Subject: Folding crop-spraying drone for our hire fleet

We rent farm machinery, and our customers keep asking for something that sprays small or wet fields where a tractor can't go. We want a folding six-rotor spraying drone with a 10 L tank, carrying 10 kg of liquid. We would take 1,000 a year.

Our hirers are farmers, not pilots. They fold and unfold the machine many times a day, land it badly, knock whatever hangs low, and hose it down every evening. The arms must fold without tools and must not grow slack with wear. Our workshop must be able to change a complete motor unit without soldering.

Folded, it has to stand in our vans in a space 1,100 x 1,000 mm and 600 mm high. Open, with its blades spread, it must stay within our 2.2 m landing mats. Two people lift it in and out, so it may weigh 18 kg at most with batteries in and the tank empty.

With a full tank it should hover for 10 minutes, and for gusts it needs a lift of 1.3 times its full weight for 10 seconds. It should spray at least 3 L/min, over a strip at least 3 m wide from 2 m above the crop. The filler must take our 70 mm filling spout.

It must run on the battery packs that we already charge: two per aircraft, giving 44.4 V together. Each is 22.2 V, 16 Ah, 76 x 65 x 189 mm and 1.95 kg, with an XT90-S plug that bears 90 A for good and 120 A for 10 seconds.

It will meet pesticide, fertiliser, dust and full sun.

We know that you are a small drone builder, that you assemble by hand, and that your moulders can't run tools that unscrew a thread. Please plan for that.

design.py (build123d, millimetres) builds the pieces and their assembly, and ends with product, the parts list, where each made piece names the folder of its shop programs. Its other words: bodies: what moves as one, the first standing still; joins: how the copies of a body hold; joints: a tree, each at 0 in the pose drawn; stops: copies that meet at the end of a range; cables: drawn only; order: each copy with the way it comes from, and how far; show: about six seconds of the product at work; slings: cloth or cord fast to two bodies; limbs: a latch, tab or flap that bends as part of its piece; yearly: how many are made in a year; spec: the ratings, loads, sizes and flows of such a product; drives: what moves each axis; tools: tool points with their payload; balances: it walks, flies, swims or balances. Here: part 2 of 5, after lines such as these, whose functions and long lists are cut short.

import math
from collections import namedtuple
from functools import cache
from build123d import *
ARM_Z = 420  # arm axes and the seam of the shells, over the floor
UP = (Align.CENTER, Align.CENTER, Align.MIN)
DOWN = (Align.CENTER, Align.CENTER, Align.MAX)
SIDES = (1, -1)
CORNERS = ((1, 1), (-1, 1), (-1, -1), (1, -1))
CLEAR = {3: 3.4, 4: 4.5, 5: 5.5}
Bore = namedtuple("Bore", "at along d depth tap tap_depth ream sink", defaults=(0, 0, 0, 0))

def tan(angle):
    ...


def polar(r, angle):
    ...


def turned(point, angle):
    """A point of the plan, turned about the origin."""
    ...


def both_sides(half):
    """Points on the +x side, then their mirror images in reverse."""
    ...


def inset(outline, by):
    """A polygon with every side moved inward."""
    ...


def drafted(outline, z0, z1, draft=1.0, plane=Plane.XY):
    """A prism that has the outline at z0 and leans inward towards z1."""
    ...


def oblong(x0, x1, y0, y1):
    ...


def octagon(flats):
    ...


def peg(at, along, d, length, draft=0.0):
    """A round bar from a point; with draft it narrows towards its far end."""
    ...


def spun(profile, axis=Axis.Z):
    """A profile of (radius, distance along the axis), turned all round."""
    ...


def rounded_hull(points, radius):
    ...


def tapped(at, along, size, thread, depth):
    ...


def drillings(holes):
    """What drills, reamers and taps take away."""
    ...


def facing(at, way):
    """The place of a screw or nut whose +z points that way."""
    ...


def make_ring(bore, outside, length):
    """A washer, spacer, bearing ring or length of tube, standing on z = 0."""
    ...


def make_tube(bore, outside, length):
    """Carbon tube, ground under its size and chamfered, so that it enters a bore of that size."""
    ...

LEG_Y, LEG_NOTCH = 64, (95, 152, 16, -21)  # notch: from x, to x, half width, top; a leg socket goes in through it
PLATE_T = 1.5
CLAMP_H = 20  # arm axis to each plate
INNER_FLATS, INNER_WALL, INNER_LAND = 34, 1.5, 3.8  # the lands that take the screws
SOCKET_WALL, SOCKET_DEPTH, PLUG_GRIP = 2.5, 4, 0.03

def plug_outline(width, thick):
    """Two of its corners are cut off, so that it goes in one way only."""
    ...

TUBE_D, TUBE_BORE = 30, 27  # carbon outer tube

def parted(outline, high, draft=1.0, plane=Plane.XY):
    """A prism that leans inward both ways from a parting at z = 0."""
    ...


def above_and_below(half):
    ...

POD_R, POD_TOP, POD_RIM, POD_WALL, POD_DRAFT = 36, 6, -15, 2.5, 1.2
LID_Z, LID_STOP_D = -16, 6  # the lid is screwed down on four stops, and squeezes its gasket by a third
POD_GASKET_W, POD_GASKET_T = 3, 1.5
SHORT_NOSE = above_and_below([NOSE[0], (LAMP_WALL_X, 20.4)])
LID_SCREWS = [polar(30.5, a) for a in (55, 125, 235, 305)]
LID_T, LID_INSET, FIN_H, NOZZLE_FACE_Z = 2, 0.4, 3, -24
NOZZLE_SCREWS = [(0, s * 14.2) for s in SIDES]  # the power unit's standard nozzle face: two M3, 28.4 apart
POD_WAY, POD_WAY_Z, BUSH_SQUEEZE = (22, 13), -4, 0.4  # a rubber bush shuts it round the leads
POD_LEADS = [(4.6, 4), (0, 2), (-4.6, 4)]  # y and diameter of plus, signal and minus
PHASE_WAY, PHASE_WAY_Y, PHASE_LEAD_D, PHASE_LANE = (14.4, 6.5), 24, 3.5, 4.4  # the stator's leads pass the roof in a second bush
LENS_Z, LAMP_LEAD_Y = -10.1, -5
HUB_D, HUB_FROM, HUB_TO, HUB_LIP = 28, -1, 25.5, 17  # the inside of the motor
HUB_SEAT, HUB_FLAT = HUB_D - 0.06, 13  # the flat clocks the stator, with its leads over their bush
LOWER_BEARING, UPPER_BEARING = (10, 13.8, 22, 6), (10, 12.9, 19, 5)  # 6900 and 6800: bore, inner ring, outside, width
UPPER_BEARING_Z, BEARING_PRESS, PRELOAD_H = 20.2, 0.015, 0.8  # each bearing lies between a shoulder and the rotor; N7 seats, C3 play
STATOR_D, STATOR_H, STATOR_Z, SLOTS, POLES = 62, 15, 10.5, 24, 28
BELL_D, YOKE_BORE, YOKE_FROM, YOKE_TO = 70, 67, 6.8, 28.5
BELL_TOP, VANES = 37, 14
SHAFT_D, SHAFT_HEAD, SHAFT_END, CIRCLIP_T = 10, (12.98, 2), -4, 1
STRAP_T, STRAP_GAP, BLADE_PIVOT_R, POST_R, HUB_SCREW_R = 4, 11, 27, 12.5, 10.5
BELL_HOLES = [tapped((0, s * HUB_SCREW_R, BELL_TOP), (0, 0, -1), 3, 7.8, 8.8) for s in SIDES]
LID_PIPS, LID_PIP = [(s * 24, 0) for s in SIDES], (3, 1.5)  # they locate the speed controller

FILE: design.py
def pod_gasket_outline():
    with BuildSketch() as gasket:
        for by, mode in ((LID_INSET, Mode.ADD), (LID_INSET + POD_GASKET_W, Mode.SUBTRACT)):
            with BuildSketch(mode=mode):
                Circle(POD_R - by)
                Polygon(*inset(SHORT_NOSE[::-1], by), align=None)
        with Locations(LID_SCREWS):
            Circle(LID_STOP_D / 2 + 0.1, mode=Mode.SUBTRACT)
        fillet(vertices(), 0.8)
    return gasket.sketch


def make_pod_gasket():
    """Closed-cell EPDM sponge, stuck on the lid."""
    with BuildPart() as gasket:
        extrude(pod_gasket_outline(), amount=POD_GASKET_T, dir=(0, 0, 1))
    return gasket.part


LENS_H, LENS_WALL, LENS_ROWS = 9.8, 1.25, ((0, 39.2), (3, 38.2), (6, 33.2))  # depth and width: it wraps round the nose's corners
LAMP_BOARD, LAMP_BOARD_Z = (35, 7, 1.0), 1.7
LAMP_CELLS, LAMP_PADS = (-10, 0, 10), [(LAMP_LEAD_Y, s * 1.5) for s in SIDES]
POTTING_H, BOOT_X = 6, -28  # of the speed controller; the rest of these sizes are on the lid's face
PHASE_PLUG, PHASE_PITCH, PHASE_PIN = (20.6, 7.6, 8), 6.4, (3.5, 6)
PHASE_SOCKET = Plane(origin=(-5, -18.5, POTTING_H + PHASE_PLUG[1] / 2), x_dir=(0, 1, 0), z_dir=(1, 0, 0))  # its mouth
LAMP_PLUG, LAMP_SOCKET = (4, 2.8, 5.5), Plane(origin=(28, 0, POTTING_H / 2), x_dir=(0, 1, 0), z_dir=(1, 0, 0))  # its floor


def lens_hollow():
    """The board lies on a ledge at each end."""
    length, _, thick = LAMP_BOARD
    half, ledge = LENS_H / 2 - LENS_WALL, LAMP_BOARD_Z + thick
    return drafted(oblong(-length / 2 - 0.2, length / 2 + 0.2, -half, half), 0, ledge, 1) + drafted(oblong(1.4 - length / 2, length / 2 - 1.4, -half, half), 0, LENS_ROWS[-1][0] - LENS_WALL, 1)


def make_lamp_lens():
    """A cap that looks along +z from the pod's wall."""
    front = LENS_ROWS[-1][0]
    with BuildPart() as lens:
        for z, width in LENS_ROWS:
            with BuildSketch(Plane.XY.offset(z)):
                Rectangle(width, LENS_H - 2 * z * tan(1.5))
        loft(ruled=True)
        add([drafted(oblong(x - 4.6, x + 4.6, -3.8, 3.8), front, front + 0.5, 45) for x in LAMP_CELLS])
        add(lens_hollow(), mode=Mode.SUBTRACT)
    return lens.part


def oval_bush(way, length, leads):
    """Along +z from its flange, with a hole for each lead. The wall squeezes it shut on them."""
    with BuildPart() as bush:
        for grow, amount in ((BUSH_SQUEEZE + 0.4, -1), (BUSH_SQUEEZE, length)):
            with BuildSketch():
                SlotOverall(way[0] + 2 * grow, way[1] + 2 * grow)
            extrude(amount=amount)
        chamfer(bush.faces().sort_by(Axis.Z)[-1].edges(), BUSH_SQUEEZE + 0.2)
        for x, d in leads:
            with Locations((x, 0)):
                Hole(d / 2)
    return bush.part


def make_lead_bush():
    return oval_bush(POD_WAY, 6.5, POD_LEADS)


def make_phase_bush():
    return oval_bush(PHASE_WAY, POD_WALL + 1, [(n * PHASE_LANE, PHASE_LEAD_D) for n in (-1, 0, 1)])


def phase_pins():
    return [peg((n * PHASE_PITCH, 0, 0), (0, 0, -1), *PHASE_PIN) for n in (-1, 0, 1)]


def make_phase_plug():
    """Along +z from the socket's mouth. It hangs on the stator's three leads, and is plugged in sight before the lid is closed."""
    with BuildPart() as plug:
        add([drafted(plug_outline(*PHASE_PLUG[:2]), 0, PHASE_PLUG[2], 0), *phase_pins()])
    return plug.part


def make_phase_socket():
    with BuildPart() as socket:
        add(drafted(plug_outline(*PHASE_PLUG[:2]), 0, -PHASE_PLUG[2], 0))
        add(phase_pins(), mode=Mode.SUBTRACT)
    return socket.part


def make_lamp_board():
    with BuildPart() as board:
        Box(*LAMP_BOARD, align=UP)
    return board.part


def make_speed_controller():
    """A potted board on the lid, with two capacitors and the lamp's socket. Its supply and signal leads are moulded into a boot."""
    with BuildPart() as unit:
        with BuildSketch():
            Rectangle(62, 40)
            Polygon(*oblong(-13, 10, -29, 0), align=None)
            Circle(31, mode=Mode.INTERSECT)
        extrude(amount=POTTING_H)
        with Locations((0, 0, POTTING_H)):
            with Locations((BOOT_X, 0)):
                Box(7, 15, 9, align=(Align.MIN, Align.CENTER, Align.MIN))
            with Locations([(-20, s * 13) for s in SIDES]):
                Cylinder(4.5, 9, align=UP)
        add([peg((x, y, 0), (0, 0, 1), LID_PIP[0] + 0.2, LID_PIP[1] + 0.5) for x, y in LID_PIPS], mode=Mode.SUBTRACT)
        add(drafted(plug_outline(*LAMP_PLUG[:2]), 0, SOCKET_DEPTH, 0, LAMP_SOCKET), mode=Mode.SUBTRACT)
    return unit.part


def make_stator():
    with BuildPart() as stator:
        with BuildSketch():
            Circle(STATOR_D / 2)
            Circle(STATOR_D / 2 - 1.6, mode=Mode.SUBTRACT)
            with PolarLocations(STATOR_D / 2, SLOTS, start_angle=180 / SLOTS):
                Rectangle(5, 1.8, mode=Mode.SUBTRACT)
            Circle(18.5)
            with PolarLocations(24, SLOTS):
                Rectangle(12, 2.6)
            Circle(HUB_D / 2, mode=Mode.SUBTRACT)
            Polygon(*oblong(HUB_FLAT + 0.05, HUB_D / 2 + 1, -6, 6), align=None)
        extrude(amount=STATOR_H)
        with BuildSketch(Plane.XY.offset(-2.2)):
            with PolarLocations(0, SLOTS):
                Polygon((19, -2.1), (28.8, -3.2), (28.8, 3.2), (19, 2.1), align=None)  # coils
        extrude(amount=STATOR_H + 4.4)
    return stator.part


def make_magnet_ring():
    with BuildPart() as ring:
        add(make_ring(YOKE_BORE, BELL_D, YOKE_TO - YOKE_FROM))
        with BuildSketch(Plane.XY.offset(STATOR_Z - YOKE_FROM)):
            with PolarLocations(STATOR_D / 2 + 1.6, POLES):
                Rectangle(2.4, 5.6)
        extrude(amount=STATOR_H)
    return ring.part


BELL_SPIGOT, BELL_SEAT, BELL_LEAD_IN = 2.7, YOKE_BORE - 0.06, 0.4  # a full rim enters the magnet ring
BELL_SKIRT_R, SLIT_Z, SLIT_R = 31.6, (29.5, 31.5), 31.2  # a groove turned through the skirt opens the slits between the vanes
BELL_NOSE_Z = UPPER_BEARING_Z + UPPER_BEARING[3] + PRELOAD_H
BELL_FOOT_Z = YOKE_TO - BELL_SPIGOT


def bell_hollow():
    return [(BELL_SKIRT_R, BELL_FOOT_Z), (BELL_SKIRT_R - 0.2, SLIT_Z[1] + 0.4), (14.3, 34.6), (14, 30.5), (6.6, 30.5), (6.3, BELL_NOSE_Z)]


@cache
def bell_blank():
    """A shallow cone with a skirt, and the vanes of a fan inside. The assembled rotor is balanced to G6.3 with epoxy putty between the vanes."""
    r = BELL_D / 2
    with BuildPart() as bell:
        add(spun([(0, BELL_NOSE_Z), *reversed(bell_hollow()), (YOKE_BORE / 2 + 0.3, BELL_FOOT_Z), (YOKE_BORE / 2 + 0.4, YOKE_TO), (r, YOKE_TO), (r - 0.1, 33.3), (15, BELL_TOP), (0, BELL_TOP)]))
        with PolarLocations(0, VANES):
            add(drafted(oblong(17, r - 2, -1.2, 1.2), 34.4, YOKE_TO + 0.5, 2) & spun([(0, 20), (r, 20), (r, 32), (15, 35.5), (0, 35.5)]))
            add(drafted(oblong(29.5, r - 2.5, -1, 1), YOKE_TO + 0.5, BELL_FOOT_Z + 0.5, 2))
    return bell.part


def make_bell():
    seat = BELL_SEAT / 2
    with BuildPart() as bell:
        add(bell_blank())
        add(spun([(seat - BELL_LEAD_IN, BELL_FOOT_Z), (seat, BELL_FOOT_Z + BELL_LEAD_IN), (seat, YOKE_TO), (BELL_D / 2, YOKE_TO), (BELL_D / 2, BELL_FOOT_Z)]), mode=Mode.SUBTRACT)
        add(spun(oblong(SLIT_R, BELL_D, *SLIT_Z)), mode=Mode.SUBTRACT)
        Hole(SHAFT_D / 2)
        add(drillings(BELL_HOLES), mode=Mode.SUBTRACT)
    return bell.part


SHAFT_PRESS, JOURNAL_D, CIRCLIP_GROOVE = 0.03, SHAFT_D - 0.02, 9.6  # the journal slides into the bearings, with a low-strength retaining compound
SHAFT_PROFILE = [(JOURNAL_D / 2 - 0.5, SHAFT_END), (JOURNAL_D / 2, SHAFT_END + 0.5), (JOURNAL_D / 2, BELL_NOSE_Z - 0.6), ((SHAFT_D + SHAFT_PRESS) / 2, BELL_NOSE_Z - 0.1),
                 ((SHAFT_D + SHAFT_PRESS) / 2, BELL_TOP), (SHAFT_HEAD[0] / 2, BELL_TOP), (SHAFT_HEAD[0] / 2, BELL_TOP + SHAFT_HEAD[1])]


def make_motor_shaft():
    with BuildPart() as shaft:
        add(spun([(0, SHAFT_END), *SHAFT_PROFILE, (0, BELL_TOP + SHAFT_HEAD[1])]))
        with Locations((0, 0, HUB_FROM - CIRCLIP_T - 0.1)):
            add(make_ring(CIRCLIP_GROOVE, SHAFT_D + 2, CIRCLIP_T + 0.1), mode=Mode.SUBTRACT)
    return shaft.part


def make_circlip():
    inner = CIRCLIP_GROOVE / 2
    with BuildPart() as ring:
        with BuildSketch():
            with Locations((0, 0.35)):
                Circle(inner + 1.45)
            with Locations((0, -inner - 0.8)):
                Rectangle(8.4, 4.4)
            Circle(inner + 3.3, mode=Mode.INTERSECT)
            Circle(inner, mode=Mode.SUBTRACT)
            Rectangle(2.4, 12, align=(Align.CENTER, Align.MAX), mode=Mode.SUBTRACT)
            with Locations((-2.7, -6), (2.7, -6)):
                Circle(0.75, mode=Mode.SUBTRACT)
        extrude(amount=CIRCLIP_T)
    return ring.part


# Propeller: 23 x 8.8 in
STRAP_L, STRAP_W = 70, 16
LOWER_STRAP_HOLES = [tapped((s * r, 0, STRAP_T), (0, 0, -1), d, STRAP_T + 1.5, STRAP_T + 2.5) for r, d in ((POST_R, 3), (BLADE_PIVOT_R, 4)) for s in SIDES]
# Blades are weighed, and paired within 0.05 g.
BUSH_D, BLADE_EYE = 10, (22, 8.9)
BUSH_SEAT, BUSH_SPIGOT, BUSH_LEAD_IN = BUSH_D + 0.2, 2, 0.3  # the bush stands into the upper strap, and so centres the upper washer while the spring is free
ROOT_SLOTS, ROOT_SLOT_W = (-3.3, 3.3), 1.5  # from below, along the pull: they core the thick root out
BLADE_WASHER, BLADE_SPRING_D, BLADE_SPRING_H = (10.3, 16, 0.5), (10.2, 16), 0.8  # a wave washer under each blade keeps its friction
BLADE_ROOT_T = STRAP_GAP - 2 * BLADE_WASHER[2] - BLADE_SPRING_H
BLADE_ROOT_ROWS = [  # radius, leading edge, trailing edge, pitch angle, thickness, height of the leading edge, thickness of the edges
    (32, 9.4, -9.4, 0, 8.6, 0, 5.6), (43, 9.8, -11.5, 4, 7.6, 0.6, 3.8), (54, 11, -20, 12, 6.2, 2, 2), (65, 12.5, -28.5, 16, 5, 3, 1.2), (77, 13.5, -33, 16.5, 4.4, 3.4, 0.9), (89, 14, -34, 16.5, 4.1, 3.6, 0.9)]
BLADE_ROWS = [BLADE_ROOT_ROWS[-1], (138, 14, -32, 14, 3.5, 4, 0.9), (187, 13, -26, 11, 2.9, 4.4, 0.9), (236, 11.5, -19, 8.6, 2.3, 4.8, 0.9), (285, 9, -11, 7, 1.6, 5.2, 0.9)]
BLADE_TIP_ROWS = [BLADE_ROWS[-1], (288.5, 8.2, -9.8, 7, 1.5, 5.15, 0.9), (292, 5, -6.5, 7, 1.3, 4.8, 0.9)]


def lower_strap_outline():
    with BuildSketch() as strap:
        SlotOverall(STRAP_L, STRAP_W)
        Circle(15)
    return strap.sketch


LOWER_STRAP_HOLES += [Bore((0, 0, 0), (0, 0, 1), 12.7, STRAP_T + 2, ream=13, sink=13.8)]  # centres the propeller on the shaft's ground head
LOWER_STRAP_HOLES += [Bore((0, s * HUB_SCREW_R, STRAP_T), (0, 0, -1), CLEAR[3], STRAP_T + 1) for s in SIDES]
UPPER_STRAP_HOLES = [Bore((s * r, 0, STRAP_T), (0, 0, -1), d + 0.2, STRAP_T + 1) for r, d in ((POST_R, 3), (BLADE_PIVOT_R, 4)) for s in SIDES]


def make_lower_strap():
    with BuildPart() as strap:
        extrude(lower_strap_outline(), amount=STRAP_T)
        add(drillings(LOWER_STRAP_HOLES), mode=Mode.SUBTRACT)
    return strap.part


def upper_strap_outline():
    with BuildSketch() as strap:
        SlotOverall(STRAP_L, STRAP_W - 2)
    return strap.sketch


def make_upper_strap():
    with BuildPart() as strap:
        extrude(upper_strap_outline(), amount=STRAP_T)
        add(drillings(UPPER_STRAP_HOLES), mode=Mode.SUBTRACT)
        r = BUSH_SEAT / 2
        with GridLocations(2 * BLADE_PIVOT_R, 1, 2, 1):
            add(spun([(0, 0), (r + BUSH_LEAD_IN, 0), (r, BUSH_LEAD_IN), (r, BUSH_SPIGOT), (0, BUSH_SPIGOT)]), mode=Mode.SUBTRACT)
    return strap.part


def blade_line(row, hand, side):
    """The upper (1) or lower (-1) skin of a cambered aerofoil, or its middle (0), in the plane across the blade."""
    radius, lead, trail, angle, thick, high, edge = row
    camber = 0.035 * (lead - trail) * min(angle / 7, 1)
    return Edge.make_spline([Vector(radius - BLADE_PIVOT_R, hand * (lead + (trail - lead) * f),
                                    high - (lead - trail) * f * tan(angle) + camber * 4 * f * (1 - f) + side * (edge + (thick - edge) * full) / 2)
                             for f, full in ((0, 0), (0.1, 0.68), (0.33, 1), (0.65, 0.7), (1, 0))], parameters=[0, 0.14, 0.37, 0.67, 1])


def blade_section(row, hand):
    upper, lower = (blade_line(row, hand, side) for side in SIDES)
    return Wire([upper, Edge.make_line(upper @ 1, lower @ 1), lower, Edge.make_line(lower @ 0, upper @ 0)])


def root_slots():
    """They run out where the blade grows thin."""
    slots = []
    for y in ROOT_SLOTS:
        with BuildPart() as slot:
            with BuildSketch(Plane.XY.offset(1)):
                with Locations((19.5, y)):
                    SlotOverall(26, ROOT_SLOT_W)
            extrude(amount=-8, taper=-1)
            add(drafted([(14, 1), (34, -3), (34, 2), (14, 2)], -10, 10, 0, Plane.XZ), mode=Mode.SUBTRACT)
        slots.append(slot.part)
    return slots


@cache
def make_blade(hand):
    """Along +x from its pivot; hand 1 turns anticlockwise."""
    with BuildPart() as blade:
        add([Solid.make_loft([blade_section(row, hand) for row in rows]) for rows in (BLADE_ROOT_ROWS, BLADE_ROWS, BLADE_TIP_ROWS)])
        add([peg((0, 0, 0), (0, 0, s), d, high / 2, 1.5) for d, high in (BLADE_EYE, (BLADE_WASHER[1] + 0.2, BLADE_ROOT_T)) for s in SIDES])
        add(root_slots(), mode=Mode.SUBTRACT)
        add([peg((0, 0, 0), (0, 0, s), BUSH_D + 0.1, BLADE_ROOT_T / 2, -0.6) for s in SIDES], mode=Mode.SUBTRACT)
    return blade.part


def make_left_blade():
    return make_blade(1)


def make_right_blade():
    return make_blade(-1)


# Drop rod and nozzle, under the pod
MOUNT_T, MOUNT_COLLAR_Z, SPIGOT_D, SPIGOT_END = 3.5, -33, 13, -45
ROOT_END, ROOT_SCREW_Z, PIP_Z, PIP_D = -76, -38, -66, 5  # a cross screw holds the root, and two pips in it hold the rod
ROD_D, ROD_WALL, ROD_TOP, ROD_END, HOSE_ENTRY_Z = 14, 1, -56, -192, -90
VALVE_Z, NOZZLE_CAP_Z, NOZZLE_TIP_Z = -211, -227, -255
NOZZLE_EAR = (-11.5, -4.5, ROD_END + 12)
ROD_NOTCH_W, ROD_NOTCH_H = 3, 3  # a key in the nozzle's clamp stands in it, and sets the nozzle square to its arm
TIP_FLATS, TIP_COLLAR, TIP_D, TIP_SEAT_Z = 12, 2, 9.4, NOZZLE_CAP_Z - 14  # the tip's hexagon sits in the cap in steps of 60 degrees, so every fan lies across the flight path
MOUNT_HOLES = [Bore((0, -SPIGOT_D / 2, ROOT_SCREW_Z), (0, 1, 0), 2.3, SPIGOT_D + 1)]
ROD_HOLES = [Bore((-ROD_D / 2, 0, HOSE_ENTRY_Z), (1, 0, 0), 8.5, 4.5), Bore((0, -ROD_D / 2, PIP_Z), (0, 1, 0), PIP_D, ROD_D + 1)]


@cache
def mount_moulding():
    top, under = NOZZLE_FACE_Z, NOZZLE_FACE_Z - MOUNT_T
    with BuildPart() as mount:
        add(spun([(8.3, top), (19, top), (18.9, under), (11.2, under), (11, MOUNT_COLLAR_Z), (SPIGOT_D / 2, MOUNT_COLLAR_Z), (SPIGOT_D / 2 - 0.15, SPIGOT_END + 0.6),
                  (SPIGOT_D / 2 - 0.7, SPIGOT_END), (2.8, SPIGOT_END), (3.1, MOUNT_COLLAR_Z + 3), (8.1, MOUNT_COLLAR_Z + 3)]))
        with Locations(NOZZLE_SCREWS):
            Hole(CLEAR[3] / 2, 40)
    return mount.part


def make_nozzle_mount():
    with BuildPart() as mount:
        add(mount_moulding())
        add(drillings(MOUNT_HOLES), mode=Mode.SUBTRACT)
    return mount.part


def make_soft_root():
    with BuildPart() as root:
        add(spun([(SPIGOT_D / 2 - 0.2, MOUNT_COLLAR_Z), (10.5, MOUNT_COLLAR_Z), (9.3, ROOT_END), (ROD_D / 2 - 0.15, ROOT_END), (ROD_D / 2 - 0.15, ROD_TOP), (5, ROD_TOP),
                  (5, SPIGOT_END), (SPIGOT_D / 2 - 0.4, SPIGOT_END)]))
        add([peg((0, s * (ROD_D / 2 + 0.3), PIP_Z), (0, -s, 0), PIP_D + 0.3, 1.2, 40) for s in SIDES])
        add(peg((0, -15, ROOT_SCREW_Z), (0, 1, 0), 3, 30), mode=Mode.SUBTRACT)
    return root.part


def make_drop_rod():
    with BuildPart() as rod:
        with Locations((0, 0, ROD_END)):
            add(make_ring(ROD_D - 2 * ROD_WALL, ROD_D, ROD_TOP - ROD_END))
        add(drillings(ROD_HOLES), mode=Mode.SUBTRACT)
        add(drafted(oblong(-ROD_D, 0, -ROD_NOTCH_W / 2, ROD_NOTCH_W / 2), ROD_END, ROD_END + ROD_NOTCH_H, 0), mode=Mode.SUBTRACT)
    return rod.part


def make_nozzle_body():
    """A clamp for the rod, a barb for the hose inside it, and a diaphragm check valve that points inboard."""
    with BuildPart() as body:
        add(spun([(1.8, ROD_END + 12), (2.4, ROD_END + 12), (2.4, ROD_END), (ROD_D / 2, ROD_END), (ROD_D / 2, ROD_END + 17), (9.3, ROD_END + 17), (9.3, ROD_END + 2), (10, ROD_END + 2),
                  (10, ROD_END - 1), (8.3, ROD_END - 1), (8.3, -221), (9.5, -221), (9.5, TIP_SEAT_Z + TIP_COLLAR), (1.8, TIP_SEAT_Z + TIP_COLLAR)]))
        add(drafted(oblong(-ROD_D / 2 - 0.5, ROD_WALL + 0.5 - ROD_D / 2, 0.05 - ROD_NOTCH_W / 2, ROD_NOTCH_W / 2 - 0.05), ROD_END, ROD_END + ROD_NOTCH_H - 0.5, 0))  # key
        add(spun([(0, 10), (5, 10), (8, 8), (9, 5), (9, -11), (13, -11), (13, -27), (8, -29), (7, -42), (0, -42)], Axis.X).moved(Pos(0, 0, VALVE_Z)))
        add([peg((-12, *turned((13, 0), 45 * k)), (-1, 0, 0), 3.4, 14).moved(Pos(0, 0, VALVE_Z)) for k in range(8)])  # grips
        add(peg(NOZZLE_EAR, (0, 1, 0), 8, 9))
        add([peg(NOZZLE_EAR, (0, 1, 0), 3, 9), drafted(oblong(-17, -5, -0.6, 0.6), ROD_END + 3, ROD_END + 18, 0)], mode=Mode.SUBTRACT)
        add([peg((0, 0, ROD_END), (0, 0, -1), 3.6, ROD_END - TIP_SEAT_Z), peg((0, 0, ROD_END + 12), (0, 0, 1), ROD_D, 6)], mode=Mode.SUBTRACT)
    return body.part


def tip_hexagon(flats):
    return [polar(flats / 2 / math.cos(math.pi / 6), 60 * k) for k in range(6)]


def make_nozzle_cap():
    """A bayonet cap with two wings."""
    z, top = NOZZLE_CAP_Z, TIP_SEAT_Z + TIP_COLLAR
    with BuildPart() as cap:
        add(spun([(9.5, z), (13, z), (13.5, z - 15), (8.5, z - 17), (8, z - 23), (TIP_D / 2 + 0.1, z - 23), (TIP_D / 2 + 0.1, top), (9.5, top)]))
        add(drafted(tip_hexagon(TIP_FLATS + 0.1), TIP_SEAT_Z, top, 0), mode=Mode.SUBTRACT)
        for s in SIDES:
            add(drafted([(s * y, z - down) for y, down in ((11, 0), (18, 3), (18, 17), (13, 19), (11, 24), (7, 24), (7, 16), (11, 14))], -2, 2, 0, Plane.YZ))
    return cap.part


def make_nozzle_tip():
    """110 degree flat fan, which spreads along x."""
    top = TIP_SEAT_Z + TIP_COLLAR
    with BuildPart() as tip:
        add(drafted(tip_hexagon(TIP_FLATS), TIP_SEAT_Z, top, 0))
        add(peg((0, 0, TIP_SEAT_Z), (0, 0, -1), TIP_D, TIP_SEAT_Z - NOZZLE_TIP_Z))
        add(spun([(0, top), (1.8, top), (0.6, NOZZLE_TIP_Z), (0, NOZZLE_TIP_Z)]), mode=Mode.SUBTRACT)
        with Locations((0, 0, NOZZLE_TIP_Z)):
            Box(TIP_D + 1, 1.2, 4, mode=Mode.SUBTRACT)
    return tip.part


def release_collar(reach, hose=6):
    """The end of a push-in fitting, along z."""
    return spun([(hose / 2 + r, reach + z) for r, z in ((0, 0), (1.5, 0), (1.5, 1.2), (3.2, 1.2), (3.2, 3.4), (0, 3.4))])


def make_hose_union():
    with BuildPart() as union:
        add(spun([(3, -15), (6.2, -15), (6.2, -4), (5, -3), (5, 3), (6.2, 4), (6.2, 15), (3, 15), (3, 2), (2, 2), (2, -2), (3, -2)]))
        add([release_collar(15).moved(Rot(flip, 0, 0)) for flip in (0, 180)])
    return union.part


HOSE_RING_R, HOSE_DROP = 510, 21


def make_hose_ring():
    """Drawn closed round the tube, along z; it carries the hose in an eye towards -y."""
    with BuildPart() as ring:
        with BuildSketch():
            Circle(TUBE_D / 2 + 1.6)
            with Locations((0, -HOSE_DROP)):
                Circle(5)
                Circle(3.2, mode=Mode.SUBTRACT)
            Circle(TUBE_D / 2, mode=Mode.SUBTRACT)
        extrude(amount=3.5, both=True)
    return ring.part


# Landing gear
LEG_D, LEG_BORE, LEG_SPLAY = 18, 15, 19.3  # carbon legs and skids
SKID_X, SKID_L, CUSHION_D, CUSHION_BORE, CUSHION_L = 251, 496, 39, 17, 168
SKID_Z = CUSHION_D / 2
UNDER_PLATE_Z = ARM_Z - CLAMP_H - PLATE_T
LEG_AXIS = Vector(-math.sin(math.radians(LEG_SPLAY)), 0, math.cos(math.radians(LEG_SPLAY)))  # up the right-hand legs


def leg_x(z):
    return SKID_X - (z - SKID_Z) * tan(LEG_SPLAY)


def leg_place(sx, sy, z):
    """On a leg's axis at that height, with +z up the leg and +x outboard."""
    return Rot(0, 0, 90 - 90 * sx) * Pos(leg_x(z), sx * sy * LEG_Y, z) * Rot(0, -LEG_SPLAY, 0)


LEG_FROM, LEG_TOP = 18, 6.5  # its ends, from the skid's axis and from the plate; both stand on a shoulder
LEG_L = (UNDER_PLATE_Z - SKID_Z) / LEG_AXIS.Z - LEG_FROM - LEG_TOP
LEG_SOCKET_D, LEG_SOCKET_L, LEG_FLANGE_T = 24, 44, 5.5
LEG_FLANGE = above_and_below([(-35, 12), (-17, 15.3), (-7, 15.3), (4, 9)])  # it reaches inboard, under the plate
FLANGE_PLANE = Plane(origin=(0, 0, 0), x_dir=(LEG_AXIS.Z, 0, LEG_AXIS.X), z_dir=(-LEG_AXIS.X, 0, LEG_AXIS.Z))  # the plate's underside, seen from the leg
FLANGE_BOLTS = above_and_below([(-30, 8), (-12, 11.5)])
PILOT_D, PILOT_H, FLANGE_PILOTS = 5, 1.3, (-30, -17)  # two pips locate the socket in the lower plate
SOCKET_BOLTS = [(sx * (leg_x(UNDER_PLATE_Z) + x), sy * LEG_Y + y) for sx, sy in CORNERS for x, y in FLANGE_BOLTS]
SOCKET_PILOTS = [(sx * (leg_x(UNDER_PLATE_Z) + x), sy * LEG_Y) for sx, sy in CORNERS for x in FLANGE_PILOTS]
EAR_SCREW, EAR_HALF, LEG_SLIT = (-13.6, -LEG_SOCKET_L + 7), 7.5, 1.5  # 0.4 N m, with thread locker: it takes out the leg's play, at 110 MPa in the casting
CROSS_SLOT_Z, CROSS_SLOT_W, CROSS_SLOT_TO = -LEG_SOCKET_L + 15.5, 3, 3  # the slit ends in a round-ended slot, which frees the band under it
LEG_PIN_Z, LEG_PIN_HOLE, LEG_PIN_FACE = -14, 3.1, 12.5  # a screw through socket and leg carries the tank in flight
LEG_SOCKET_HOLES = [tapped(tuple(FLANGE_PLANE.from_local_coords((x, y, 0))), tuple(-FLANGE_PLANE.z_dir), 3, LEG_FLANGE_T + 1.5, LEG_FLANGE_T + 2.5) for x, y in FLANGE_BOLTS]
LEG_SOCKET_HOLES += [Bore((EAR_SCREW[0], -EAR_HALF, EAR_SCREW[1]), (0, 1, 0), CLEAR[3], EAR_HALF - 0.6), tapped((EAR_SCREW[0], 0.5, EAR_SCREW[1]), (0, 1, 0), 3, EAR_HALF + 0.6, EAR_HALF + 1.5)]
LEG_SOCKET_HOLES += [Bore((0, -LEG_PIN_FACE, LEG_PIN_Z), (0, 1, 0), LEG_PIN_HOLE, 5), tapped((0, LEG_PIN_FACE + 1, LEG_PIN_Z), (0, -1, 0), 3, 6, 7)]
LEG_LEAD_IN = 0.6

def leg_socket_core():
    """It forms the bore and the slit."""
    with BuildPart() as core:
        add([peg((0, 0, -LEG_SOCKET_L), (0, 0, 1), LEG_D - 0.7, LEG_SOCKET_L - LEG_TOP - 0.4, 0.7), peg((0, 0, -LEG_TOP - 1), (0, 0, 1), LEG_BORE - 0.4, LEG_TOP + 8, 1.5)])
        add(drafted(oblong(-22, -5, -LEG_SLIT / 2, LEG_SLIT / 2), CROSS_SLOT_Z, -LEG_SOCKET_L, -0.6))
    return core.part


@cache
def leg_socket_blank():
    across = Plane(origin=(0, 0, 0), x_dir=FLANGE_PLANE.x_dir, z_dir=(0, -1, 0))
    with BuildPart() as socket:
        add(drafted(LEG_FLANGE, 0, -10, 0, FLANGE_PLANE))
        add(parted(oblong(-40, 20, -LEG_FLANGE_T - 0.3, 5), 25, 1, across) & parted(oblong(-34.8, 3.8, -30, 10), 25, 1, across), mode=Mode.INTERSECT)
        add(peg((0, 0, -LEG_SOCKET_L), (0, 0, 1), LEG_SOCKET_D, LEG_SOCKET_L + 6))
        add(parted([(-30, 8), (-9, -20), (-9, 1)], 1.5, 2, Plane.XZ))  # gusset
        foot, top = -LEG_SOCKET_L + 0.3, CROSS_SLOT_Z - CROSS_SLOT_W / 2 - 0.3
        add(parted([(-7, foot), (-15.5, foot), (-18, foot + 3), (-18, top - 3), (-15.5, top), (-7, top)], EAR_HALF, 2, Plane.XZ))
        for s in SIDES:
            with BuildSketch(Plane.XZ):
                with Locations((CROSS_SLOT_TO - 15, CROSS_SLOT_Z)):
                    SlotOverall(30, CROSS_SLOT_W - 0.4)
            extrude(amount=s * LEG_SOCKET_D, taper=-1.5, mode=Mode.SUBTRACT)
        add([peg((0, s * face, LEG_PIN_Z), (0, -s, 0), 7, 3.5, -3) for s, face in ((-1, LEG_PIN_FACE), (1, LEG_PIN_FACE + 1))])
        add([drafted(oblong(-50, 40, -40, 40), 0, 20, 0, FLANGE_PLANE), leg_socket_core()], mode=Mode.SUBTRACT)
        add([peg(FLANGE_PLANE.from_local_coords((x, 0, 0)), FLANGE_PLANE.z_dir, PILOT_D, PILOT_H, LEG_SPLAY + 3) for x in FLANGE_PILOTS])
    return socket.part


def make_leg_socket():
    with BuildPart() as socket:
        add(leg_socket_blank())
        r = LEG_D / 2
        add(spun([(0, -LEG_SOCKET_L), (r + LEG_LEAD_IN, -LEG_SOCKET_L), (r, LEG_LEAD_IN - LEG_SOCKET_L), (r, -LEG_TOP), (0, -LEG_TOP)]), mode=Mode.SUBTRACT)
        add(drillings(LEG_SOCKET_HOLES), mode=Mode.SUBTRACT)
    return socket.part


def make_leg():
    """Its hole is placed from its upper end."""
    with BuildPart() as leg:
        add(make_tube(LEG_BORE, LEG_D, LEG_L))
        add(peg((0, -LEG_D, LEG_L + LEG_TOP + LEG_PIN_Z), (0, 1, 0), LEG_PIN_HOLE, 2 * LEG_D), mode=Mode.SUBTRACT)
    return leg.part


def leg_block_section():
    """A tube with a socket bolt in each corner."""
    with BuildSketch() as section:
        for radius, mode in ((CLEAR[3] / 2 + 1.5, Mode.ADD), (CLEAR[3] / 2, Mode.SUBTRACT)):
            with BuildSketch(mode=mode):
                Polygon(*inset(FLANGE_BOLTS, -radius), align=None)
                fillet(vertices(), radius)
    return section.sketch


def make_leg_block():
    """It ties both plates together over a leg, so that they bear the leg's moment edgewise."""
    with BuildPart() as block:
        extrude(leg_block_section(), amount=2 * CLAMP_H, dir=(0, 0, 1))
    return block.part


TEE_D, TEE_HALF_L, TEE_H, SPLIT_GAP = 23.5, 16, 41, 0.4
TEE_SCREWS, TEE_CROTCH = [(s * 14.5, 35) for s in SIDES], 14
TEE_EAR_T = 5
TEE_SEAT = Bore((0, 0, TEE_H), (0, 0, -1), LEG_D, TEE_H - LEG_FROM, sink=LEG_D + 1)


def screw_ear(y, z, gap):
    """A screw boss beside a clamp's barrel, with a web to it."""
    with BuildPart() as ear:
        add(peg((gap, y, z), (1, 0, 0), 9, TEE_EAR_T - gap, 2))
        add(drafted(oblong(y, y - math.copysign(5, y), z - 4.3, z + 4.3), gap, TEE_EAR_T - 0.6, 2, Plane.YZ))
    return ear.part


def tee_cores():
    """The skid's bore, drawn from both ends, and the leg's bore with the slit."""
    skid = [peg((0, 0, 0), (0, s, 0), LEG_D, TEE_HALF_L + 2, -0.55) for s in SIDES]
    with BuildPart() as leg:
        add([peg((0, 0, LEG_FROM), (0, 0, 1), LEG_D - 0.8, TEE_H, -0.55), peg((0, 0, 0), (0, 0, 1), LEG_BORE - 0.6, LEG_FROM, -1)])
        add(drafted(oblong(-0.5, 0.5, -22, 22), 0, TEE_H + 2, -0.55))
        add(skid, mode=Mode.SUBTRACT)
    return [*skid, leg.part]


def tee_form():
    """The leg stands along +z and the skid lies along y. It wraps the skid, and is slit from there up."""
    r = TEE_D / 2
    with BuildPart() as tee:
        add(peg((0, -TEE_HALF_L, 0), (0, 1, 0), TEE_D, 2 * TEE_HALF_L))
        add(peg((0, 0, 0), (0, 0, 1), TEE_D - 0.4, TEE_H))
        add(parted(both_sides([(r - 1, 22), (r, 16), (TEE_HALF_L - 1, r - 0.5), (TEE_HALF_L - 1, 6)]), 2.6, 2, Plane.YZ))  # webs in the crotch
        for s in SIDES:
            add([screw_ear(y, z, 0).moved(Rot(0, 0, 90 - 90 * s)) for y, z in TEE_SCREWS])
            add(peg((s * r, 0, TEE_CROTCH), (-s, 0, 0), 7.4, 2.5, -3))
        add([peg((0, y, z), (s, 0, 0), CLEAR[3], 20, -0.6) for y, z in [*TEE_SCREWS, (0, TEE_CROTCH)] for s in SIDES], mode=Mode.SUBTRACT)
    return tee.part


def make_skid_tee():
    with BuildPart() as tee:
        add(tee_form())
        add(tee_cores() + drillings([TEE_SEAT]), mode=Mode.SUBTRACT)
    return tee.part


def make_skid_cushion():
    return make_ring(CUSHION_BORE, CUSHION_D, CUSHION_L)


def make_skid_plug():
    """Its ribs go into the tube, towards -z."""
    r = LEG_BORE / 2
    ribs = [point for z in (-9, -6, -3) for point in ((r - 1, z - 1), (r + 0.1, z), (r - 1, z))]
    with BuildPart() as plug:
        add(spun([(0, 0), (r - 2.5, 0), (r - 2.5, -10), *ribs, (r - 1, 0), (LEG_D / 2, 0), (LEG_D / 2, 1.2), (LEG_D / 2 - 1, 2), (0, 2)]))
    return plug.part


HOLDER_Z, HOLDER_H, LEAD_PLUG_D, LEAD_PLUG_WAIST = 304, 26, 12, 11.2
HOLDER_SCREWS = [(s * 14, 0) for s in SIDES]
LEAD_PLUGS = [(17, s * 12) for s in SIDES]  # outboard of the leg, and up it


def holder_barrel():
    return spun([(0, -HOLDER_H / 2 - 0.6), (TEE_D / 2, -HOLDER_H / 2), (TEE_D / 2, HOLDER_H / 2), (0, HOLDER_H / 2 + 0.6)])


def make_holder_strap():
    with BuildPart() as strap:
        add(holder_barrel())
        add(drafted(oblong(-30, 30, -30, 30), SPLIT_GAP, -20, 0, Plane.YZ), mode=Mode.SUBTRACT)
        add([screw_ear(y, z, SPLIT_GAP) for y, z in HOLDER_SCREWS])
        add(peg((0, 0, -30), (0, 0, 1), LEG_D, 60), mode=Mode.SUBTRACT)
        add([peg((0, y, z), (1, 0, 0), CLEAR[3], 20) for y, z in HOLDER_SCREWS], mode=Mode.SUBTRACT)
    return strap.part


def holder_slide():
    """It forms the leg's seat, the split face and the screw holes."""
    with BuildPart() as slide:
        add(drafted(oblong(-40, SPLIT_GAP, -40, 40), -40, 40, 0))
        add([peg((0, 0, -HOLDER_H), (0, 0, 1), LEG_D, 2 * HOLDER_H), *[peg((0, y, z), (1, 0, 0), CLEAR[3], TEE_EAR_T + 1) for y, z in HOLDER_SCREWS]])
    return slide.part


def make_plug_holder():
    with BuildPart() as holder:
        add(holder_barrel())
        for y, z in HOLDER_SCREWS:
            ear = drafted(oblong(-2, TEE_EAR_T + 0.1, -4.7, 4.7), -0.6 * y, -1.4 * y, 0.55, Plane.XZ)
            add(ear & (peg((-2, y, z), (1, 0, 0), 9.4, 9) + drafted(oblong(-2, 7, 0, y), -6, 6, 0)))
        add([peg((x, 0, z), (0, s, 0), LEAD_PLUG_D + 4.8, 11, 1) for x, z in LEAD_PLUGS for s in SIDES])
        add(holder_slide(), mode=Mode.SUBTRACT)
        add([peg((x, s * y, z), (0, s, 0), d + 0.1, 12, -0.55) for x, z in LEAD_PLUGS for s in SIDES for y, d in ((0, LEAD_PLUG_WAIST), (1, LEAD_PLUG_D))], mode=Mode.SUBTRACT)
        add([parted(oblong(x - 1.5, x + 1.5, z, 2 * z), 12, -1, Plane.XZ) for x, z in LEAD_PLUGS], mode=Mode.SUBTRACT)  # each eye is slit, and its bead snaps into the connector's waist
    return holder.part


def make_lead_plug():
    """A mated pair of 7 mm anti-spark bullet connectors, along z."""
    with BuildPart() as plug:
        add(spun([(0, -20), (3.5, -20), (LEAD_PLUG_D / 2, -14), (LEAD_PLUG_D / 2, 24), (3.5, 34), (0, 34)]))
        add(make_ring(LEAD_PLUG_WAIST, LEAD_PLUG_D + 1, 2.4).moved(Pos(0, 0, -1.2)), mode=Mode.SUBTRACT)
    return plug.part


LEDGE_TOP, LEDGE_UNDER, HANGER_X = 203, 179, 154  # the tank's ledges, and the bolts through them
TANK_CLAMP_L, TANK_CLAMP_HALF, TANK_CLAMP_SLIT = 30, 5, 1.6
TANK_CLAMP_BORE = LEG_D + 0.1  # as extruded, it slides up the leg
TANK_CLAMP_BLOCK, TANK_CLAMP_END = (HANGER_X - 5.5 - leg_x(LEDGE_TOP)) * LEG_AXIS.Z, 17.5  # the block points to the tank, and the ears outboard
HANGER_AT = FLANGE_PLANE.from_local_coords((HANGER_X - leg_x(LEDGE_TOP), 0, 0))
TANK_CLAMP_SCREWS = [(13.5, z) for z in (2.5, 18.5)]
TANK_CLAMP_HOLES = [tapped(tuple(HANGER_AT), tuple(FLANGE_PLANE.z_dir), 5, 14, 17)]
TANK_CLAMP_HOLES += [Bore((x, TANK_CLAMP_HALF, z), (0, -1, 0), CLEAR[3], TANK_CLAMP_HALF - 0.6) for x, z in TANK_CLAMP_SCREWS]
TANK_CLAMP_HOLES += [tapped((x, -TANK_CLAMP_SLIT / 2, z), (0, -1, 0), 3, TANK_CLAMP_HALF + 0.5, TANK_CLAMP_HALF + 1.5) for x, z in TANK_CLAMP_SCREWS]


def tank_clamp_section():
    with BuildSketch() as section:
        Circle(TEE_D / 2)
        Polygon(*oblong(TANK_CLAMP_BLOCK, TANK_CLAMP_END, -TANK_CLAMP_HALF, TANK_CLAMP_HALF), align=None)
        Circle(TANK_CLAMP_BORE / 2, mode=Mode.SUBTRACT)
    return section.sketch


def make_tank_clamp():
    """Cut at the legs' splay, so that it lies flat on the tank's ledge."""
    with BuildPart() as clamp:
        extrude(tank_clamp_section(), amount=50, both=True)
        add(drafted(oblong(-60, 60, -40, 40), 0, TANK_CLAMP_L * LEG_AXIS.Z, 0, FLANGE_PLANE), mode=Mode.INTERSECT)
        Box(TANK_CLAMP_END, TANK_CLAMP_SLIT, 100, align=(Align.MIN, Align.CENTER, Align.CENTER), mode=Mode.SUBTRACT)
        add(drillings(TANK_CLAMP_HOLES), mode=Mode.SUBTRACT)
    return clamp.part


# Satellite antenna
MAST_R, MAST_D, MAST_FOOT, MAST_TOP, MAST_DISC, MAST_CLAMP_T = 259, 6, 19, 80, (36, 2), 10
MAST_BOSS, MAST_SEAT = 10.4, 10
MAST_CLAMP_HOLES = [Bore((0, MAST_FOOT + MAST_SEAT, MAST_CLAMP_T / 2), (0, -1, 0), MAST_D + 0.1, MAST_SEAT), Bore((-5, -25, MAST_CLAMP_T / 2), (1, 0, 0), CLEAR[3], 11)]


def mast_core():
    seat = MAST_CLAMP_HOLES[0]
    return peg(seat.at, seat.along, MAST_D - 0.4, seat.depth, 1)


def mast_clamp_moulding():
    middle = Plane.XY.offset(MAST_CLAMP_T / 2)
    with BuildPart() as clamp:
        add([parted(outline, MAST_CLAMP_T / 2, 0.6, middle) for outline in (octagon(INNER_FLATS + 7), oblong(-MAST_BOSS / 2, MAST_BOSS / 2, 0, MAST_FOOT + MAST_SEAT), oblong(-5, 5, -29.5, 0))])
        add([parted(outline, MAST_CLAMP_T / 2, -0.6, middle) for outline in (octagon(INNER_FLATS), oblong(-1, 1, -31, 0))] + [mast_core()], mode=Mode.SUBTRACT)
    return clamp.part


def make_mast_clamp():
    with BuildPart() as clamp:
        add(mast_clamp_moulding())
        add(drillings(MAST_CLAMP_HOLES), mode=Mode.SUBTRACT)
    return clamp.part


def make_mast():
    with BuildPart() as mast:
        Cylinder(MAST_D / 2, MAST_TOP - MAST_FOOT, align=UP)
    return mast.part


def make_mast_disc():
    r, thick = MAST_DISC[0] / 2, MAST_DISC[1]
    with BuildPart() as disc:
        add(spun([(0, 0), (MAST_D / 2 + 0.03, 0), (MAST_D / 2 + 0.13, -MAST_SEAT), (MAST_BOSS / 2 - 0.3, -MAST_SEAT), (MAST_BOSS / 2, -1.5), (MAST_BOSS / 2 + 1.5, 0), (r - 0.1, 0), (r, thick), (0, thick)]))
    return disc.part


def make_satellite_antenna():
    with BuildPart() as antenna:
        Cylinder(29.5, 12, align=UP)
        fillet(antenna.edges().filter_by(GeomType.CIRCLE), 5.5)
        with Locations((0, 0, 12)):
            Cylinder(19, 1.5, align=UP)
        chamfer(antenna.faces().sort_by(Axis.Z)[-1].edges(), 1)
    return antenna.part


WHIP_ROOT, WHIP_SHELF, WHIP_KNUCKLE = (123, -4), 12, 38
WHIP_WAYS = {1: (94, 60, -122), -1: (-44, 30, -112)}
SMA_D, SMA_PITCH, SMA_L, SMA_NUT = 6.35, 0.706, 10, 1.6  # SMA bulkhead thread, 1/4-36


def make_whip_socket():
    """A right-angle jack; its stud goes down through the panel from z = 0."""
    with BuildPart() as socket:
        Box(8, 8, 8, align=UP)
        Cylinder(SMA_D / 2, SMA_L, align=DOWN)
    return socket.part


def make_whip_nut():
    with BuildPart() as nut:
        with BuildSketch():
            RegularPolygon(4, 6, major_radius=False)
            Circle(SMA_D / 2, mode=Mode.SUBTRACT)
        extrude(amount=SMA_NUT)
    return nut.part


def make_whip_antenna(side):
    """It hangs through the belly from its jack's shoulder at z = 0, and swivels there."""
    knuckle, way = Vector(0, 0, WHIP_SHELF - WHIP_KNUCKLE), Vector(WHIP_WAYS[side]).normalized()
    with BuildPart() as whip:
        add(spun([(0, -SMA_L), (SMA_D / 2, -SMA_L), (SMA_D / 2, -SMA_L / 2), (4.6, -SMA_L / 2), (4.6, -15), (4, -16), (4, knuckle.Z), (0, knuckle.Z)]))
        with Locations(knuckle):
            Sphere(5.6)
        add(spun([(0, 0), (5, 0), (5, 85), (2.6, 125), (2.4, 160), (0, 162)] if side > 0 else [(0, 0), (4.2, 0), (4.2, 60), (2.6, 90), (2.4, 120), (0, 122)]).moved(facing(knuckle, way)))
    return whip.part


def make_cable_tie(outline):
    """Drawn closed round a bundle that runs along z, with its head at +y."""
    with BuildPart() as tie:
        with BuildSketch():
            Polygon(*inset(outline, -1.1), align=None)
            with Locations((0, max(y for x, y in outline) + 2.5)):
                Rectangle(5, 4)
            Polygon(*outline, align=None, mode=Mode.SUBTRACT)
        extrude(amount=1.8, both=True)
    return tie.part


ARM_TIE_R, LEG_TIE_Z = 203, (244, 334)
ARM_BUNDLE = octagon(INNER_FLATS)[7:] + octagon(INNER_FLATS)[:5] + [(-3, -24), (3, -24)]
LEG_BUNDLE = [polar(LEG_D / 2 / math.cos(math.pi / 12), a) for a in range(-195, 16, 30)] + [(8, 14.5), (5, 16), (-5, 16), (-8, 14.5)]


# Tank, in the product's own frame. Its bodies are rounded hulls: the points are the centres of the corner radii on the +x side.
TANK_WALL, TANK_ROUND, TANK_EDGE = 2.5, 10, 5
REAR_LEAN, REAR_CORE = 12, (-156, 176)
CHIN_SLOPE, CHIN_CORE = 40, (172, 155)
KEEL_Z, WELL_Z, WELL_X, WELL_FRONT = 122, 247, 88, 112
FILLER_TILT, FILLER_AT, NECK_D, NECK_H, NECK_PITCH = 6.5, (0, 220, 260), 103, 28, 3
FILLER = Plane(origin=FILLER_AT, x_dir=(1, 0, 0), z_dir=(0, *polar(1, 90 - FILLER_TILT)))
OUTLET_Y, SUMP_Z, OUTLET_BORE = 103, 95, 24


def on_rear(x, z):
    return x, REAR_CORE[0] + (z - REAR_CORE[1]) * tan(REAR_LEAN), z


def on_chin(x, y):
    return x, y, CHIN_CORE[1] + (y - CHIN_CORE[0]) * tan(CHIN_SLOPE)


TANK_MAIN = [on_rear(50, REAR_CORE[1]), on_rear(47, 254), (118, -94, 268), (118, 104, 268), (66, 150, 266), (64, 196, 232), (136, -97, 186), (136, 103, 186),
             (62, 186, 176), (47, -123, KEEL_Z + TANK_ROUND), (47, 138, KEEL_Z + TANK_ROUND)]
TANK_SUMP = [(43, -22, 137), (38, 80, SUMP_Z + TANK_ROUND), (36, 124, SUMP_Z + TANK_ROUND), (46, 152, 144), (104, 20, 172), (104, 96, 172)]
TANK_NOSE = [tuple(FILLER.from_local_coords((*polar(50, a), -TANK_ROUND))) for a in (75, 45, 15, -15)] + [tuple(FILLER.from_local_coords((40, -70, -TANK_ROUND)))] + [
    on_chin(42, 160), on_chin(42, 236), on_chin(14, 262), (36, 252, 226), (52, 170, 204)]
TANK_CHEEK = [(60, 194, 231), (44, 217, 230), (46, 186, 242), (54, 186, 204)]  # it blends the nose into the body
TANK_LEDGE, LEDGE_ROUND = [(x, y, z) for x, y in ((100, -112), (162, -92), (162, 98), (100, 128)) for z in (LEDGE_TOP - 6, LEDGE_UNDER + 6)], 6
TANK_WELL = [(WELL_X - 6, y, WELL_Z + 6) for y in (-220, WELL_FRONT - 6)] + [(WELL_X + 2, y, 314) for y in (-220, WELL_FRONT + 6)]
TANK_STEP = [(190, -230, WELL_Z + 10), (190, -116, WELL_Z + 10), (190, -230, 314), (190, -85, 314)]
TANK_SADDLE = [(150, y, z) for y, z in ((-24, 274), (28, 274), (-38, 300), (42, 300))]
TANK_GROOVE = [(16, -120, 118), (16, -153, 160), (22, -140, 104), (22, -180, 162)]  # down the tail, over the pump
TANK_BOSS = [(66, -150, 204), (66, -155, 178), (50, -148, 224), (50, -157, 178), (56, -130, 200), (56, -130, 160)]  # it widens the rear face beside the plate


def tank_facet(*corners):
    """A flat of the body's +x side, by three of its corners, anticlockwise from outside; the origin is at the first, and x is level."""
    a, b, c = (Vector(TANK_MAIN[n]) for n in corners)
    out = (b - a).cross(c - a).normalized()
    return Plane(origin=a + out * TANK_ROUND, x_dir=Vector(0, 0, 1).cross(out), z_dir=out)


def mirrored(point, sx):
    return Vector(sx * point.X, point.Y, point.Z)


SIDE_FACE, QUARTER_FACE, FLANK_FACE = tank_facet(6, 7, 3), tank_facet(6, 2, 0), tank_facet(6, 9, 10)
TANK_PANELS = [[tuple(mirrored(face.from_local_coords((u, v, w)), sx)) for u, v in outline for w in (3.3, 20)] for sx in SIDES for face, outline in (  # sunk, and open at the top
    (SIDE_FACE, ((82, 46), (116, 46), (123, 100), (75, 100))), (QUARTER_FACE, ((-48, 12), (-30, 12), (-30, 76), (-56, 76))))]

REAR_FACE = Plane(origin=Vector(on_rear(0, 208)) + Vector(0, *polar(TANK_ROUND, 180 - REAR_LEAN)), x_dir=(1, 0, 0), z_dir=(0, *polar(1, 180 - REAR_LEAN)))
CHIN_FACE = Plane(origin=Vector(on_chin(0, 205)) + Vector(0, *polar(TANK_ROUND, CHIN_SLOPE - 90)), x_dir=(1, 0, 0), z_dir=(0, *polar(1, CHIN_SLOPE - 90)))
INSERT_D, INSERT_BITE, INSERT_L, INSERT_THREAD = 7, 0.35, 10, 8.5  # blind inserts, heat-set flush in moulded pockets that the wall closes all round; not moulded in
INSERT_POCKET, POCKET_L, INSERT_FLANGE = INSERT_D - 2 * INSERT_BITE, INSERT_L + 1, (9, 1)  # the melt fills the knurl; a plate bears on the flange, screwed down at 1 N m
# The moulding holds its spacings to 1 %, so the plates' holes are wide, under washers: they allow 2 each way on spacings up to 95, and the battery plate's 3 on 235
PLATE_HOLE, TRAY_HOLE, PLATE_WASHER = 6, 7, (4.3, 12, 1)
REAR_PLATE_SCREWS = [(sx * 38, sy * 27) for sx, sy in CORNERS]
CAGE_Y = -82
CAGE_SCREWS = [(sx * 38, CAGE_Y + sy * 26) for sx, sy in CORNERS]
BATTERY_PLATE_SCREWS = [(-70, 98), (70, 98), (-12, -122), (12, -122)]
CAMERA_BRACKET_SCREWS = [(s * 28, -15) for s in SIDES]
REAR_SEATS = [REAR_FACE.location * Pos(x, y) for x, y in REAR_PLATE_SCREWS]
CAGE_SEATS = [facing((x, y, KEEL_Z), (0, 0, -1)) for x, y in CAGE_SCREWS]
WELL_SEATS = [Pos(x, y, WELL_Z) for x, y in BATTERY_PLATE_SCREWS]
CHIN_SEATS = [CHIN_FACE.location * Pos(x, y) for x, y in CAMERA_BRACKET_SCREWS]
SPARE_SEATS = [Pos(sx * 108, sy * 69, 278) for sx, sy in CORNERS] + [Pos(s * x, -122, WELL_Z) for x in (44, 64) for s in SIDES]  # for accessories
TAIL = (Vector(TANK_MAIN[9]) - Vector(TANK_MAIN[0])).cross(Vector(1, 0, 0)).normalized()  # out of the slope under the rear face
TAIL_SEATS = [facing(Vector(s * 40, *TANK_MAIN[0][1:]) * (1 - f) + Vector(s * 40, *TANK_MAIN[9][1:]) * f + TAIL * TANK_ROUND, TAIL) for f in (0.25, 0.75) for s in SIDES]
FLANK_SEATS = [facing(mirrored(FLANK_FACE.from_local_coords((u, v, 0)), sx), mirrored(FLANK_FACE.z_dir, sx)) for sx in SIDES for u in (72, 117) for v in (-14, -59)]
CHEEK_SEATS = [CHIN_FACE.location * Pos(s * 34, 38) for s in SIDES]
SLANTED_SEATS = REAR_SEATS + CHIN_SEATS + TAIL_SEATS + FLANK_SEATS + CHEEK_SEATS  # their pockets lie across the mould's pull, and are formed by drawn pins
INSERT_SEATS = CAGE_SEATS + WELL_SEATS + SPARE_SEATS + SLANTED_SEATS
FILLER_BORE, FILLER_HOLE, NECK_FLANGE = 84, 90, (108, 2.5)
NECK_SPIGOT, NECK_RELIEF, NECK_THREAD, NECK_LIP = FILLER_HOLE - 0.1, (10, 13), 24, 98.5
NECK_LAND, NECK_LAND_TO = 101.6, 9.1  # the tether's collar lies in this groove, behind a square ledge
BEAD_R, BEAD_W, BEAD_H, BASKET_SEAT = 46.5, 1, 1.5, (88, 3.5)  # a narrow bead on the lip, which a hand can sink into the gasket
HANGER_HOLE, SLEEVE_OUTSIDE, TANK_WASHER = 8.2, 7, (5.3, 15, 2)  # moulded through the ledges, with the wall all round; a steel sleeve takes the bolt's squeeze
STRAP_Y, WEBBING, STRAP_WAY = (-58, 52), (25, 2), (168, 32, 3)  # the battery straps pass under their plate in channels
TANK_HOLES = [Bore((0, OUTLET_Y, SUMP_Z), (0, 0, 1), OUTLET_BORE, 5), Bore(FILLER_AT, tuple(-FILLER.z_dir), FILLER_HOLE, 4)]


def sharp_edges(solid, convex):
    faces = {}
    for face in solid.faces():
        for edge in face.edges():
            faces.setdefault(edge, []).append(face)
    turns = {edge: pair[0].normal_at(edge @ 0.5) - pair[1].normal_at(edge @ 0.5) for edge, pair in faces.items() if len(pair) == 2 and edge.length > 0.05}
    return [edge for edge, turn in turns.items() if turn.length > 0.05 and solid.is_inside(edge @ 0.5 + turn.normalized() * 0.3) != convex]


@cache
def tank_form(wall=0):
    """The outside, or with a wall the room inside."""
    with BuildPart() as form:
        for points in (TANK_MAIN, TANK_SUMP, TANK_NOSE, TANK_CHEEK):
            add(rounded_hull(both_sides(points), TANK_ROUND - wall))
        add([rounded_hull(both_sides(points), LEDGE_ROUND - wall) for points in (TANK_LEDGE, TANK_BOSS)])
        for points in [*map(both_sides, (TANK_WELL, TANK_STEP, TANK_SADDLE, TANK_GROOVE)), *TANK_PANELS]:
            add(rounded_hull(points, 6 + wall), mode=Mode.SUBTRACT)
        fillet(sharp_edges(form.part, True), TANK_EDGE - wall)
        fillet([edge for edge in sharp_edges(form.part, False) if abs((edge @ 0.5).X) > 120], 3 + wall)  # roots of the ledges
        length, width, deep = STRAP_WAY
        for y in STRAP_Y:
            add(rounded_hull([(sx * (length / 2 - deep), y + sy * (width / 2 - deep), z) for sx, sy in CORNERS for z in (WELL_Z, WELL_Z + 10)], deep + wall), mode=Mode.SUBTRACT)
        add([peg((sx * HANGER_X, sy * LEG_Y, LEDGE_UNDER - 1), (0, 0, 1), HANGER_HOLE + 2 * wall, LEDGE_TOP - LEDGE_UNDER + 2) for sx, sy in CORNERS], mode=Mode.SUBTRACT)
    return form.part


def insert_pocket():
    flange, thick = INSERT_FLANGE
    return spun([(0, 0), (flange / 2, 0), (flange / 2, -thick), (INSERT_POCKET / 2, -thick), (INSERT_POCKET / 2, -POCKET_L), (0, -POCKET_L)])


def insert_bosses():
    """The wall, where it grows over the pockets' pins."""
    root, r, end = INSERT_FLANGE[0] / 2 + TANK_WALL, INSERT_POCKET / 2 + TANK_WALL, -POCKET_L - TANK_WALL
    with BuildPart() as boss:
        add(spun([(0, -TANK_WALL / 2), (root + 0.4, -TANK_WALL / 2), (root + 0.4, 0.3 - TANK_WALL), (r + 0.2, -TANK_WALL - 1.3), (r, end), (0, end)]))
        fillet(boss.edges().filter_by(GeomType.CIRCLE).sort_by(Axis.Z)[0], TANK_WALL + 1)  # it thins over the pin's edge
    return [boss.part.moved(seat) for seat in INSERT_SEATS]


@cache
def tank_moulding():
    with BuildPart() as tank:
        add(tank_form())
        add(tank_form(TANK_WALL) - insert_bosses(), mode=Mode.SUBTRACT)
        add([insert_pocket().moved(seat) for seat in INSERT_SEATS], mode=Mode.SUBTRACT)
    return tank.part


def make_tank():
    with BuildPart() as tank:
        add(tank_moulding())
        add(drillings(TANK_HOLES), mode=Mode.SUBTRACT)
    return tank.part


NECK_OUTSIDE = [(BEAD_R + BEAD_W / 2, NECK_H), (NECK_LIP / 2, NECK_H - BEAD_H), (NECK_LIP / 2, NECK_THREAD), (NECK_D / 2, NECK_THREAD - 2), (NECK_D / 2, NECK_RELIEF[1])]
NECK_INSIDE = [(BEAD_R - BEAD_W / 2, NECK_H), (BASKET_SEAT[0] / 2, NECK_H - BEAD_H), (BASKET_SEAT[0] / 2, NECK_H - BASKET_SEAT[1]), (FILLER_BORE / 2, NECK_H - BASKET_SEAT[1])]


def make_filler_neck():
    """A threaded fitting, spin-welded to the tank."""
    flange, thick = NECK_FLANGE
    with BuildPart() as neck:
        add(spun([*NECK_OUTSIDE, (NECK_LIP / 2, NECK_RELIEF[1]), (NECK_LIP / 2, NECK_RELIEF[0]), (NECK_D / 2, NECK_RELIEF[0]), (NECK_D / 2, NECK_LAND_TO), (NECK_LAND / 2, NECK_LAND_TO),
                  (NECK_LAND / 2, thick), (flange / 2, thick), (flange / 2, 0), (NECK_SPIGOT / 2, 0), (NECK_SPIGOT / 2, -TANK_WALL), (FILLER_BORE / 2, -TANK_WALL), *reversed(NECK_INSIDE)]))
    return neck.part


def make_filler_strainer():
    """A basket that hangs by its rim, on z = 0. The mesh in its windows isn't drawn"""
    r, rim, deep = FILLER_BORE / 2 - 0.5, BASKET_SEAT[0] / 2 - 0.3, 40
    with BuildPart() as basket:
        add(spun([(0, -deep), (r - 4, -deep), (r, 0), (rim, 0), (rim, 1.5), (r - 1.2, 1.5), (r - 5.1, 1.2 - deep), (0, 1.2 - deep)]))
        with Locations((0, 0, -deep / 2 - 1)), PolarLocations(r - 4, 8):
            Box(14, 22, deep - 12, mode=Mode.SUBTRACT)
        with Locations((0, 0, -deep)), PolarLocations(20, 4):
            Cylinder(12, 4, mode=Mode.SUBTRACT)
    return basket.part


def make_tank_insert():
    """It is drawn to the root of its knurls; their crests, 7 across, melt into the wall"""
    flange, thick = INSERT_FLANGE
    with BuildPart() as insert:
        Cylinder(INSERT_POCKET / 2 + 0.05, INSERT_L, align=DOWN)
        Cylinder(flange / 2, thick, align=DOWN)
        Cylinder(2, INSERT_THREAD, align=DOWN, mode=Mode.SUBTRACT)
    return insert.part


PORT_D, PORT_PITCH = 13.16, 1.337  # G1/4
BUNG_D, BUNG_H, BUNG_SPIGOT, BUNG_ROOM, PORT_L = 42, 26, OUTLET_BORE - 0.1, 20, 8
OUTLET_THREAD, OUTLET_PITCH, OUTLET_ROOT, BUNG_FLANGE, STRAINER_T = 36, 1.5, 33.8, 3, 3  # the cap comes off to clean the strainer and drain the sump
BUNG_END = PORT_L - BUNG_H + 0.8 * STRAINER_T  # the strainer's rim is squeezed by a fifth
BUNG_THREAD, OUTLET_CAP_RIM = (-6, -13), -4
OUTLET_CORE, OUTLET_CAP_THREAD = OUTLET_THREAD - 1.08 * OUTLET_PITCH, -14.5


def make_outlet_bung():
    """A threaded stub under z = 0, with a spigot in the tank's floor."""
    (start, end), root = BUNG_THREAD, OUTLET_ROOT / 2
    with BuildPart() as bung:
        add(spun([(BUNG_ROOM / 2, BUNG_END), (root, BUNG_END), (root, end - 1.1), (OUTLET_THREAD / 2, end), (OUTLET_THREAD / 2, start), (root, start), (root, -BUNG_FLANGE), (BUNG_D / 2, -BUNG_FLANGE),
                  (BUNG_D / 2, 0), (BUNG_SPIGOT / 2, 0), (BUNG_SPIGOT / 2, TANK_WALL), (BUNG_ROOM / 2, TANK_WALL)]))
    return bung.part


def make_outlet_cap():
    """In the bung's frame."""
    floor = PORT_L - BUNG_H
    with BuildPart() as cap:
        add(spun([(PORT_D / 2, -BUNG_H), (BUNG_D / 2 - 1, -BUNG_H), (BUNG_D / 2, 1 - BUNG_H), (BUNG_D / 2, OUTLET_CAP_RIM), (OUTLET_THREAD / 2, OUTLET_CAP_RIM), (OUTLET_THREAD / 2, OUTLET_CAP_THREAD),
                  (OUTLET_CORE / 2, OUTLET_CAP_THREAD), (OUTLET_CORE / 2, floor), (PORT_D / 2, floor)]))
    return cap.part
